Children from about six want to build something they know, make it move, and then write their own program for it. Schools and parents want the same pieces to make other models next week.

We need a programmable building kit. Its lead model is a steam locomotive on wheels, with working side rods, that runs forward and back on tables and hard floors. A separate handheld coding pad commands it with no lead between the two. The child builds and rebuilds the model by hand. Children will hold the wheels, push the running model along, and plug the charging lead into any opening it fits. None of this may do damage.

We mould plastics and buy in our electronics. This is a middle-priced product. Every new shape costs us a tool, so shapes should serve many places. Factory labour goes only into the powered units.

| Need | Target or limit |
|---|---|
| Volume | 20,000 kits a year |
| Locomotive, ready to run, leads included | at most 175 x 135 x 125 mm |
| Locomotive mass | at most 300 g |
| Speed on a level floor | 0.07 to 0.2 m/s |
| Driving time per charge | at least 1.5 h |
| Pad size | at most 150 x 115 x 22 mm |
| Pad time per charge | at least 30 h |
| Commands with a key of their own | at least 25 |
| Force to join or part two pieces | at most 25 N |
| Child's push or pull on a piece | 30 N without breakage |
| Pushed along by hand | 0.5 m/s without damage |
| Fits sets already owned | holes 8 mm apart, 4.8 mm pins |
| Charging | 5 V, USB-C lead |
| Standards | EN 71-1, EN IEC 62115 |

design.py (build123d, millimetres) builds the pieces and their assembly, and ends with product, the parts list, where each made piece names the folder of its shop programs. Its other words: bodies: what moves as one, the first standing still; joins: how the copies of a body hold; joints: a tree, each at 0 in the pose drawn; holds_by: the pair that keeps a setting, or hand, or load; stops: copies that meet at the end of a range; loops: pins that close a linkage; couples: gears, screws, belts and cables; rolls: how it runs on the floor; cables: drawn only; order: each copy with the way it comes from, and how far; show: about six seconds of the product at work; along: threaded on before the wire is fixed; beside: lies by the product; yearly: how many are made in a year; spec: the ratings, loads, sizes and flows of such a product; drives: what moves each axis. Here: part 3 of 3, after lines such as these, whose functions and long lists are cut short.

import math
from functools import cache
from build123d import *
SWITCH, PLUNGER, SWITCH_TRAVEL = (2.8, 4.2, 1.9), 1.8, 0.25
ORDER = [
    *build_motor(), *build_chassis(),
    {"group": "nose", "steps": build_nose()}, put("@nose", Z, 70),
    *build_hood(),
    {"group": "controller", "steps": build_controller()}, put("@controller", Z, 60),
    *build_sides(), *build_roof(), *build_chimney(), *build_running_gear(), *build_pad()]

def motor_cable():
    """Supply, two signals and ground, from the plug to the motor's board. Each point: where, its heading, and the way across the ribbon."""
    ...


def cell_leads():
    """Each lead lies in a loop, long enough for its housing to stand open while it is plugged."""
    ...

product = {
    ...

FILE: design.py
    # Controller: its cell gives 3.7 V through a 1 A resettable fuse to the 3.3 V, 30 mA rail of the radio module, the sounder and the lamp, and to
    # the switch of the two module ports. The three keys go to the module, which opens that switch at a stop key or a lost link.
    # Each port is wired as USB Type-C: 3.4 V, 0.7 A on VBUS behind a Schottky diode, which shuts a charger out; ground on GND and shell; two signals
    # on D+ and D-, which steer a motor or read a sensor and pass a TVS array behind the socket; a pull-up on each CC contact marks the port as a source.
    # The far port charges at 5 V, 0.25 A, while the cell is between 1 and 41 C.
    # Motor: the flat cable brings supply, ground and both signals from the rear port to its board, where a DRV8837 (1.8 A, with dead time and brake)
    # drives it through a resettable fuse that holds the 0.25 A of the rated torque and opens at a stall. A 5.1 V Zener diode across the driver's
    # supply takes what the motor generates when the model is pushed by hand.
    # Pad: its cell gives 3.7 V, 20 mA, to the 3.3 V rail of the radio module, which scans the keys and drives the display through the ribbon.
    "cables": [*motor_cable(), *cell_leads()],
    "order": ORDER,
    "show": [
        {"move": {"key 2": SWITCH_TRAVEL}, "seconds": 0.2}, {"move": {"key 2": 0}, "seconds": 0.2},
        {"move": {"front axle": 720}, "seconds": 3, "steady": True}, {"move": {"front axle": 0}, "seconds": 3, "steady": True}],
    "spec": {"grams": 266, "volts": 3.7},  # the mass is an estimate, for the locomotive without its pad
}
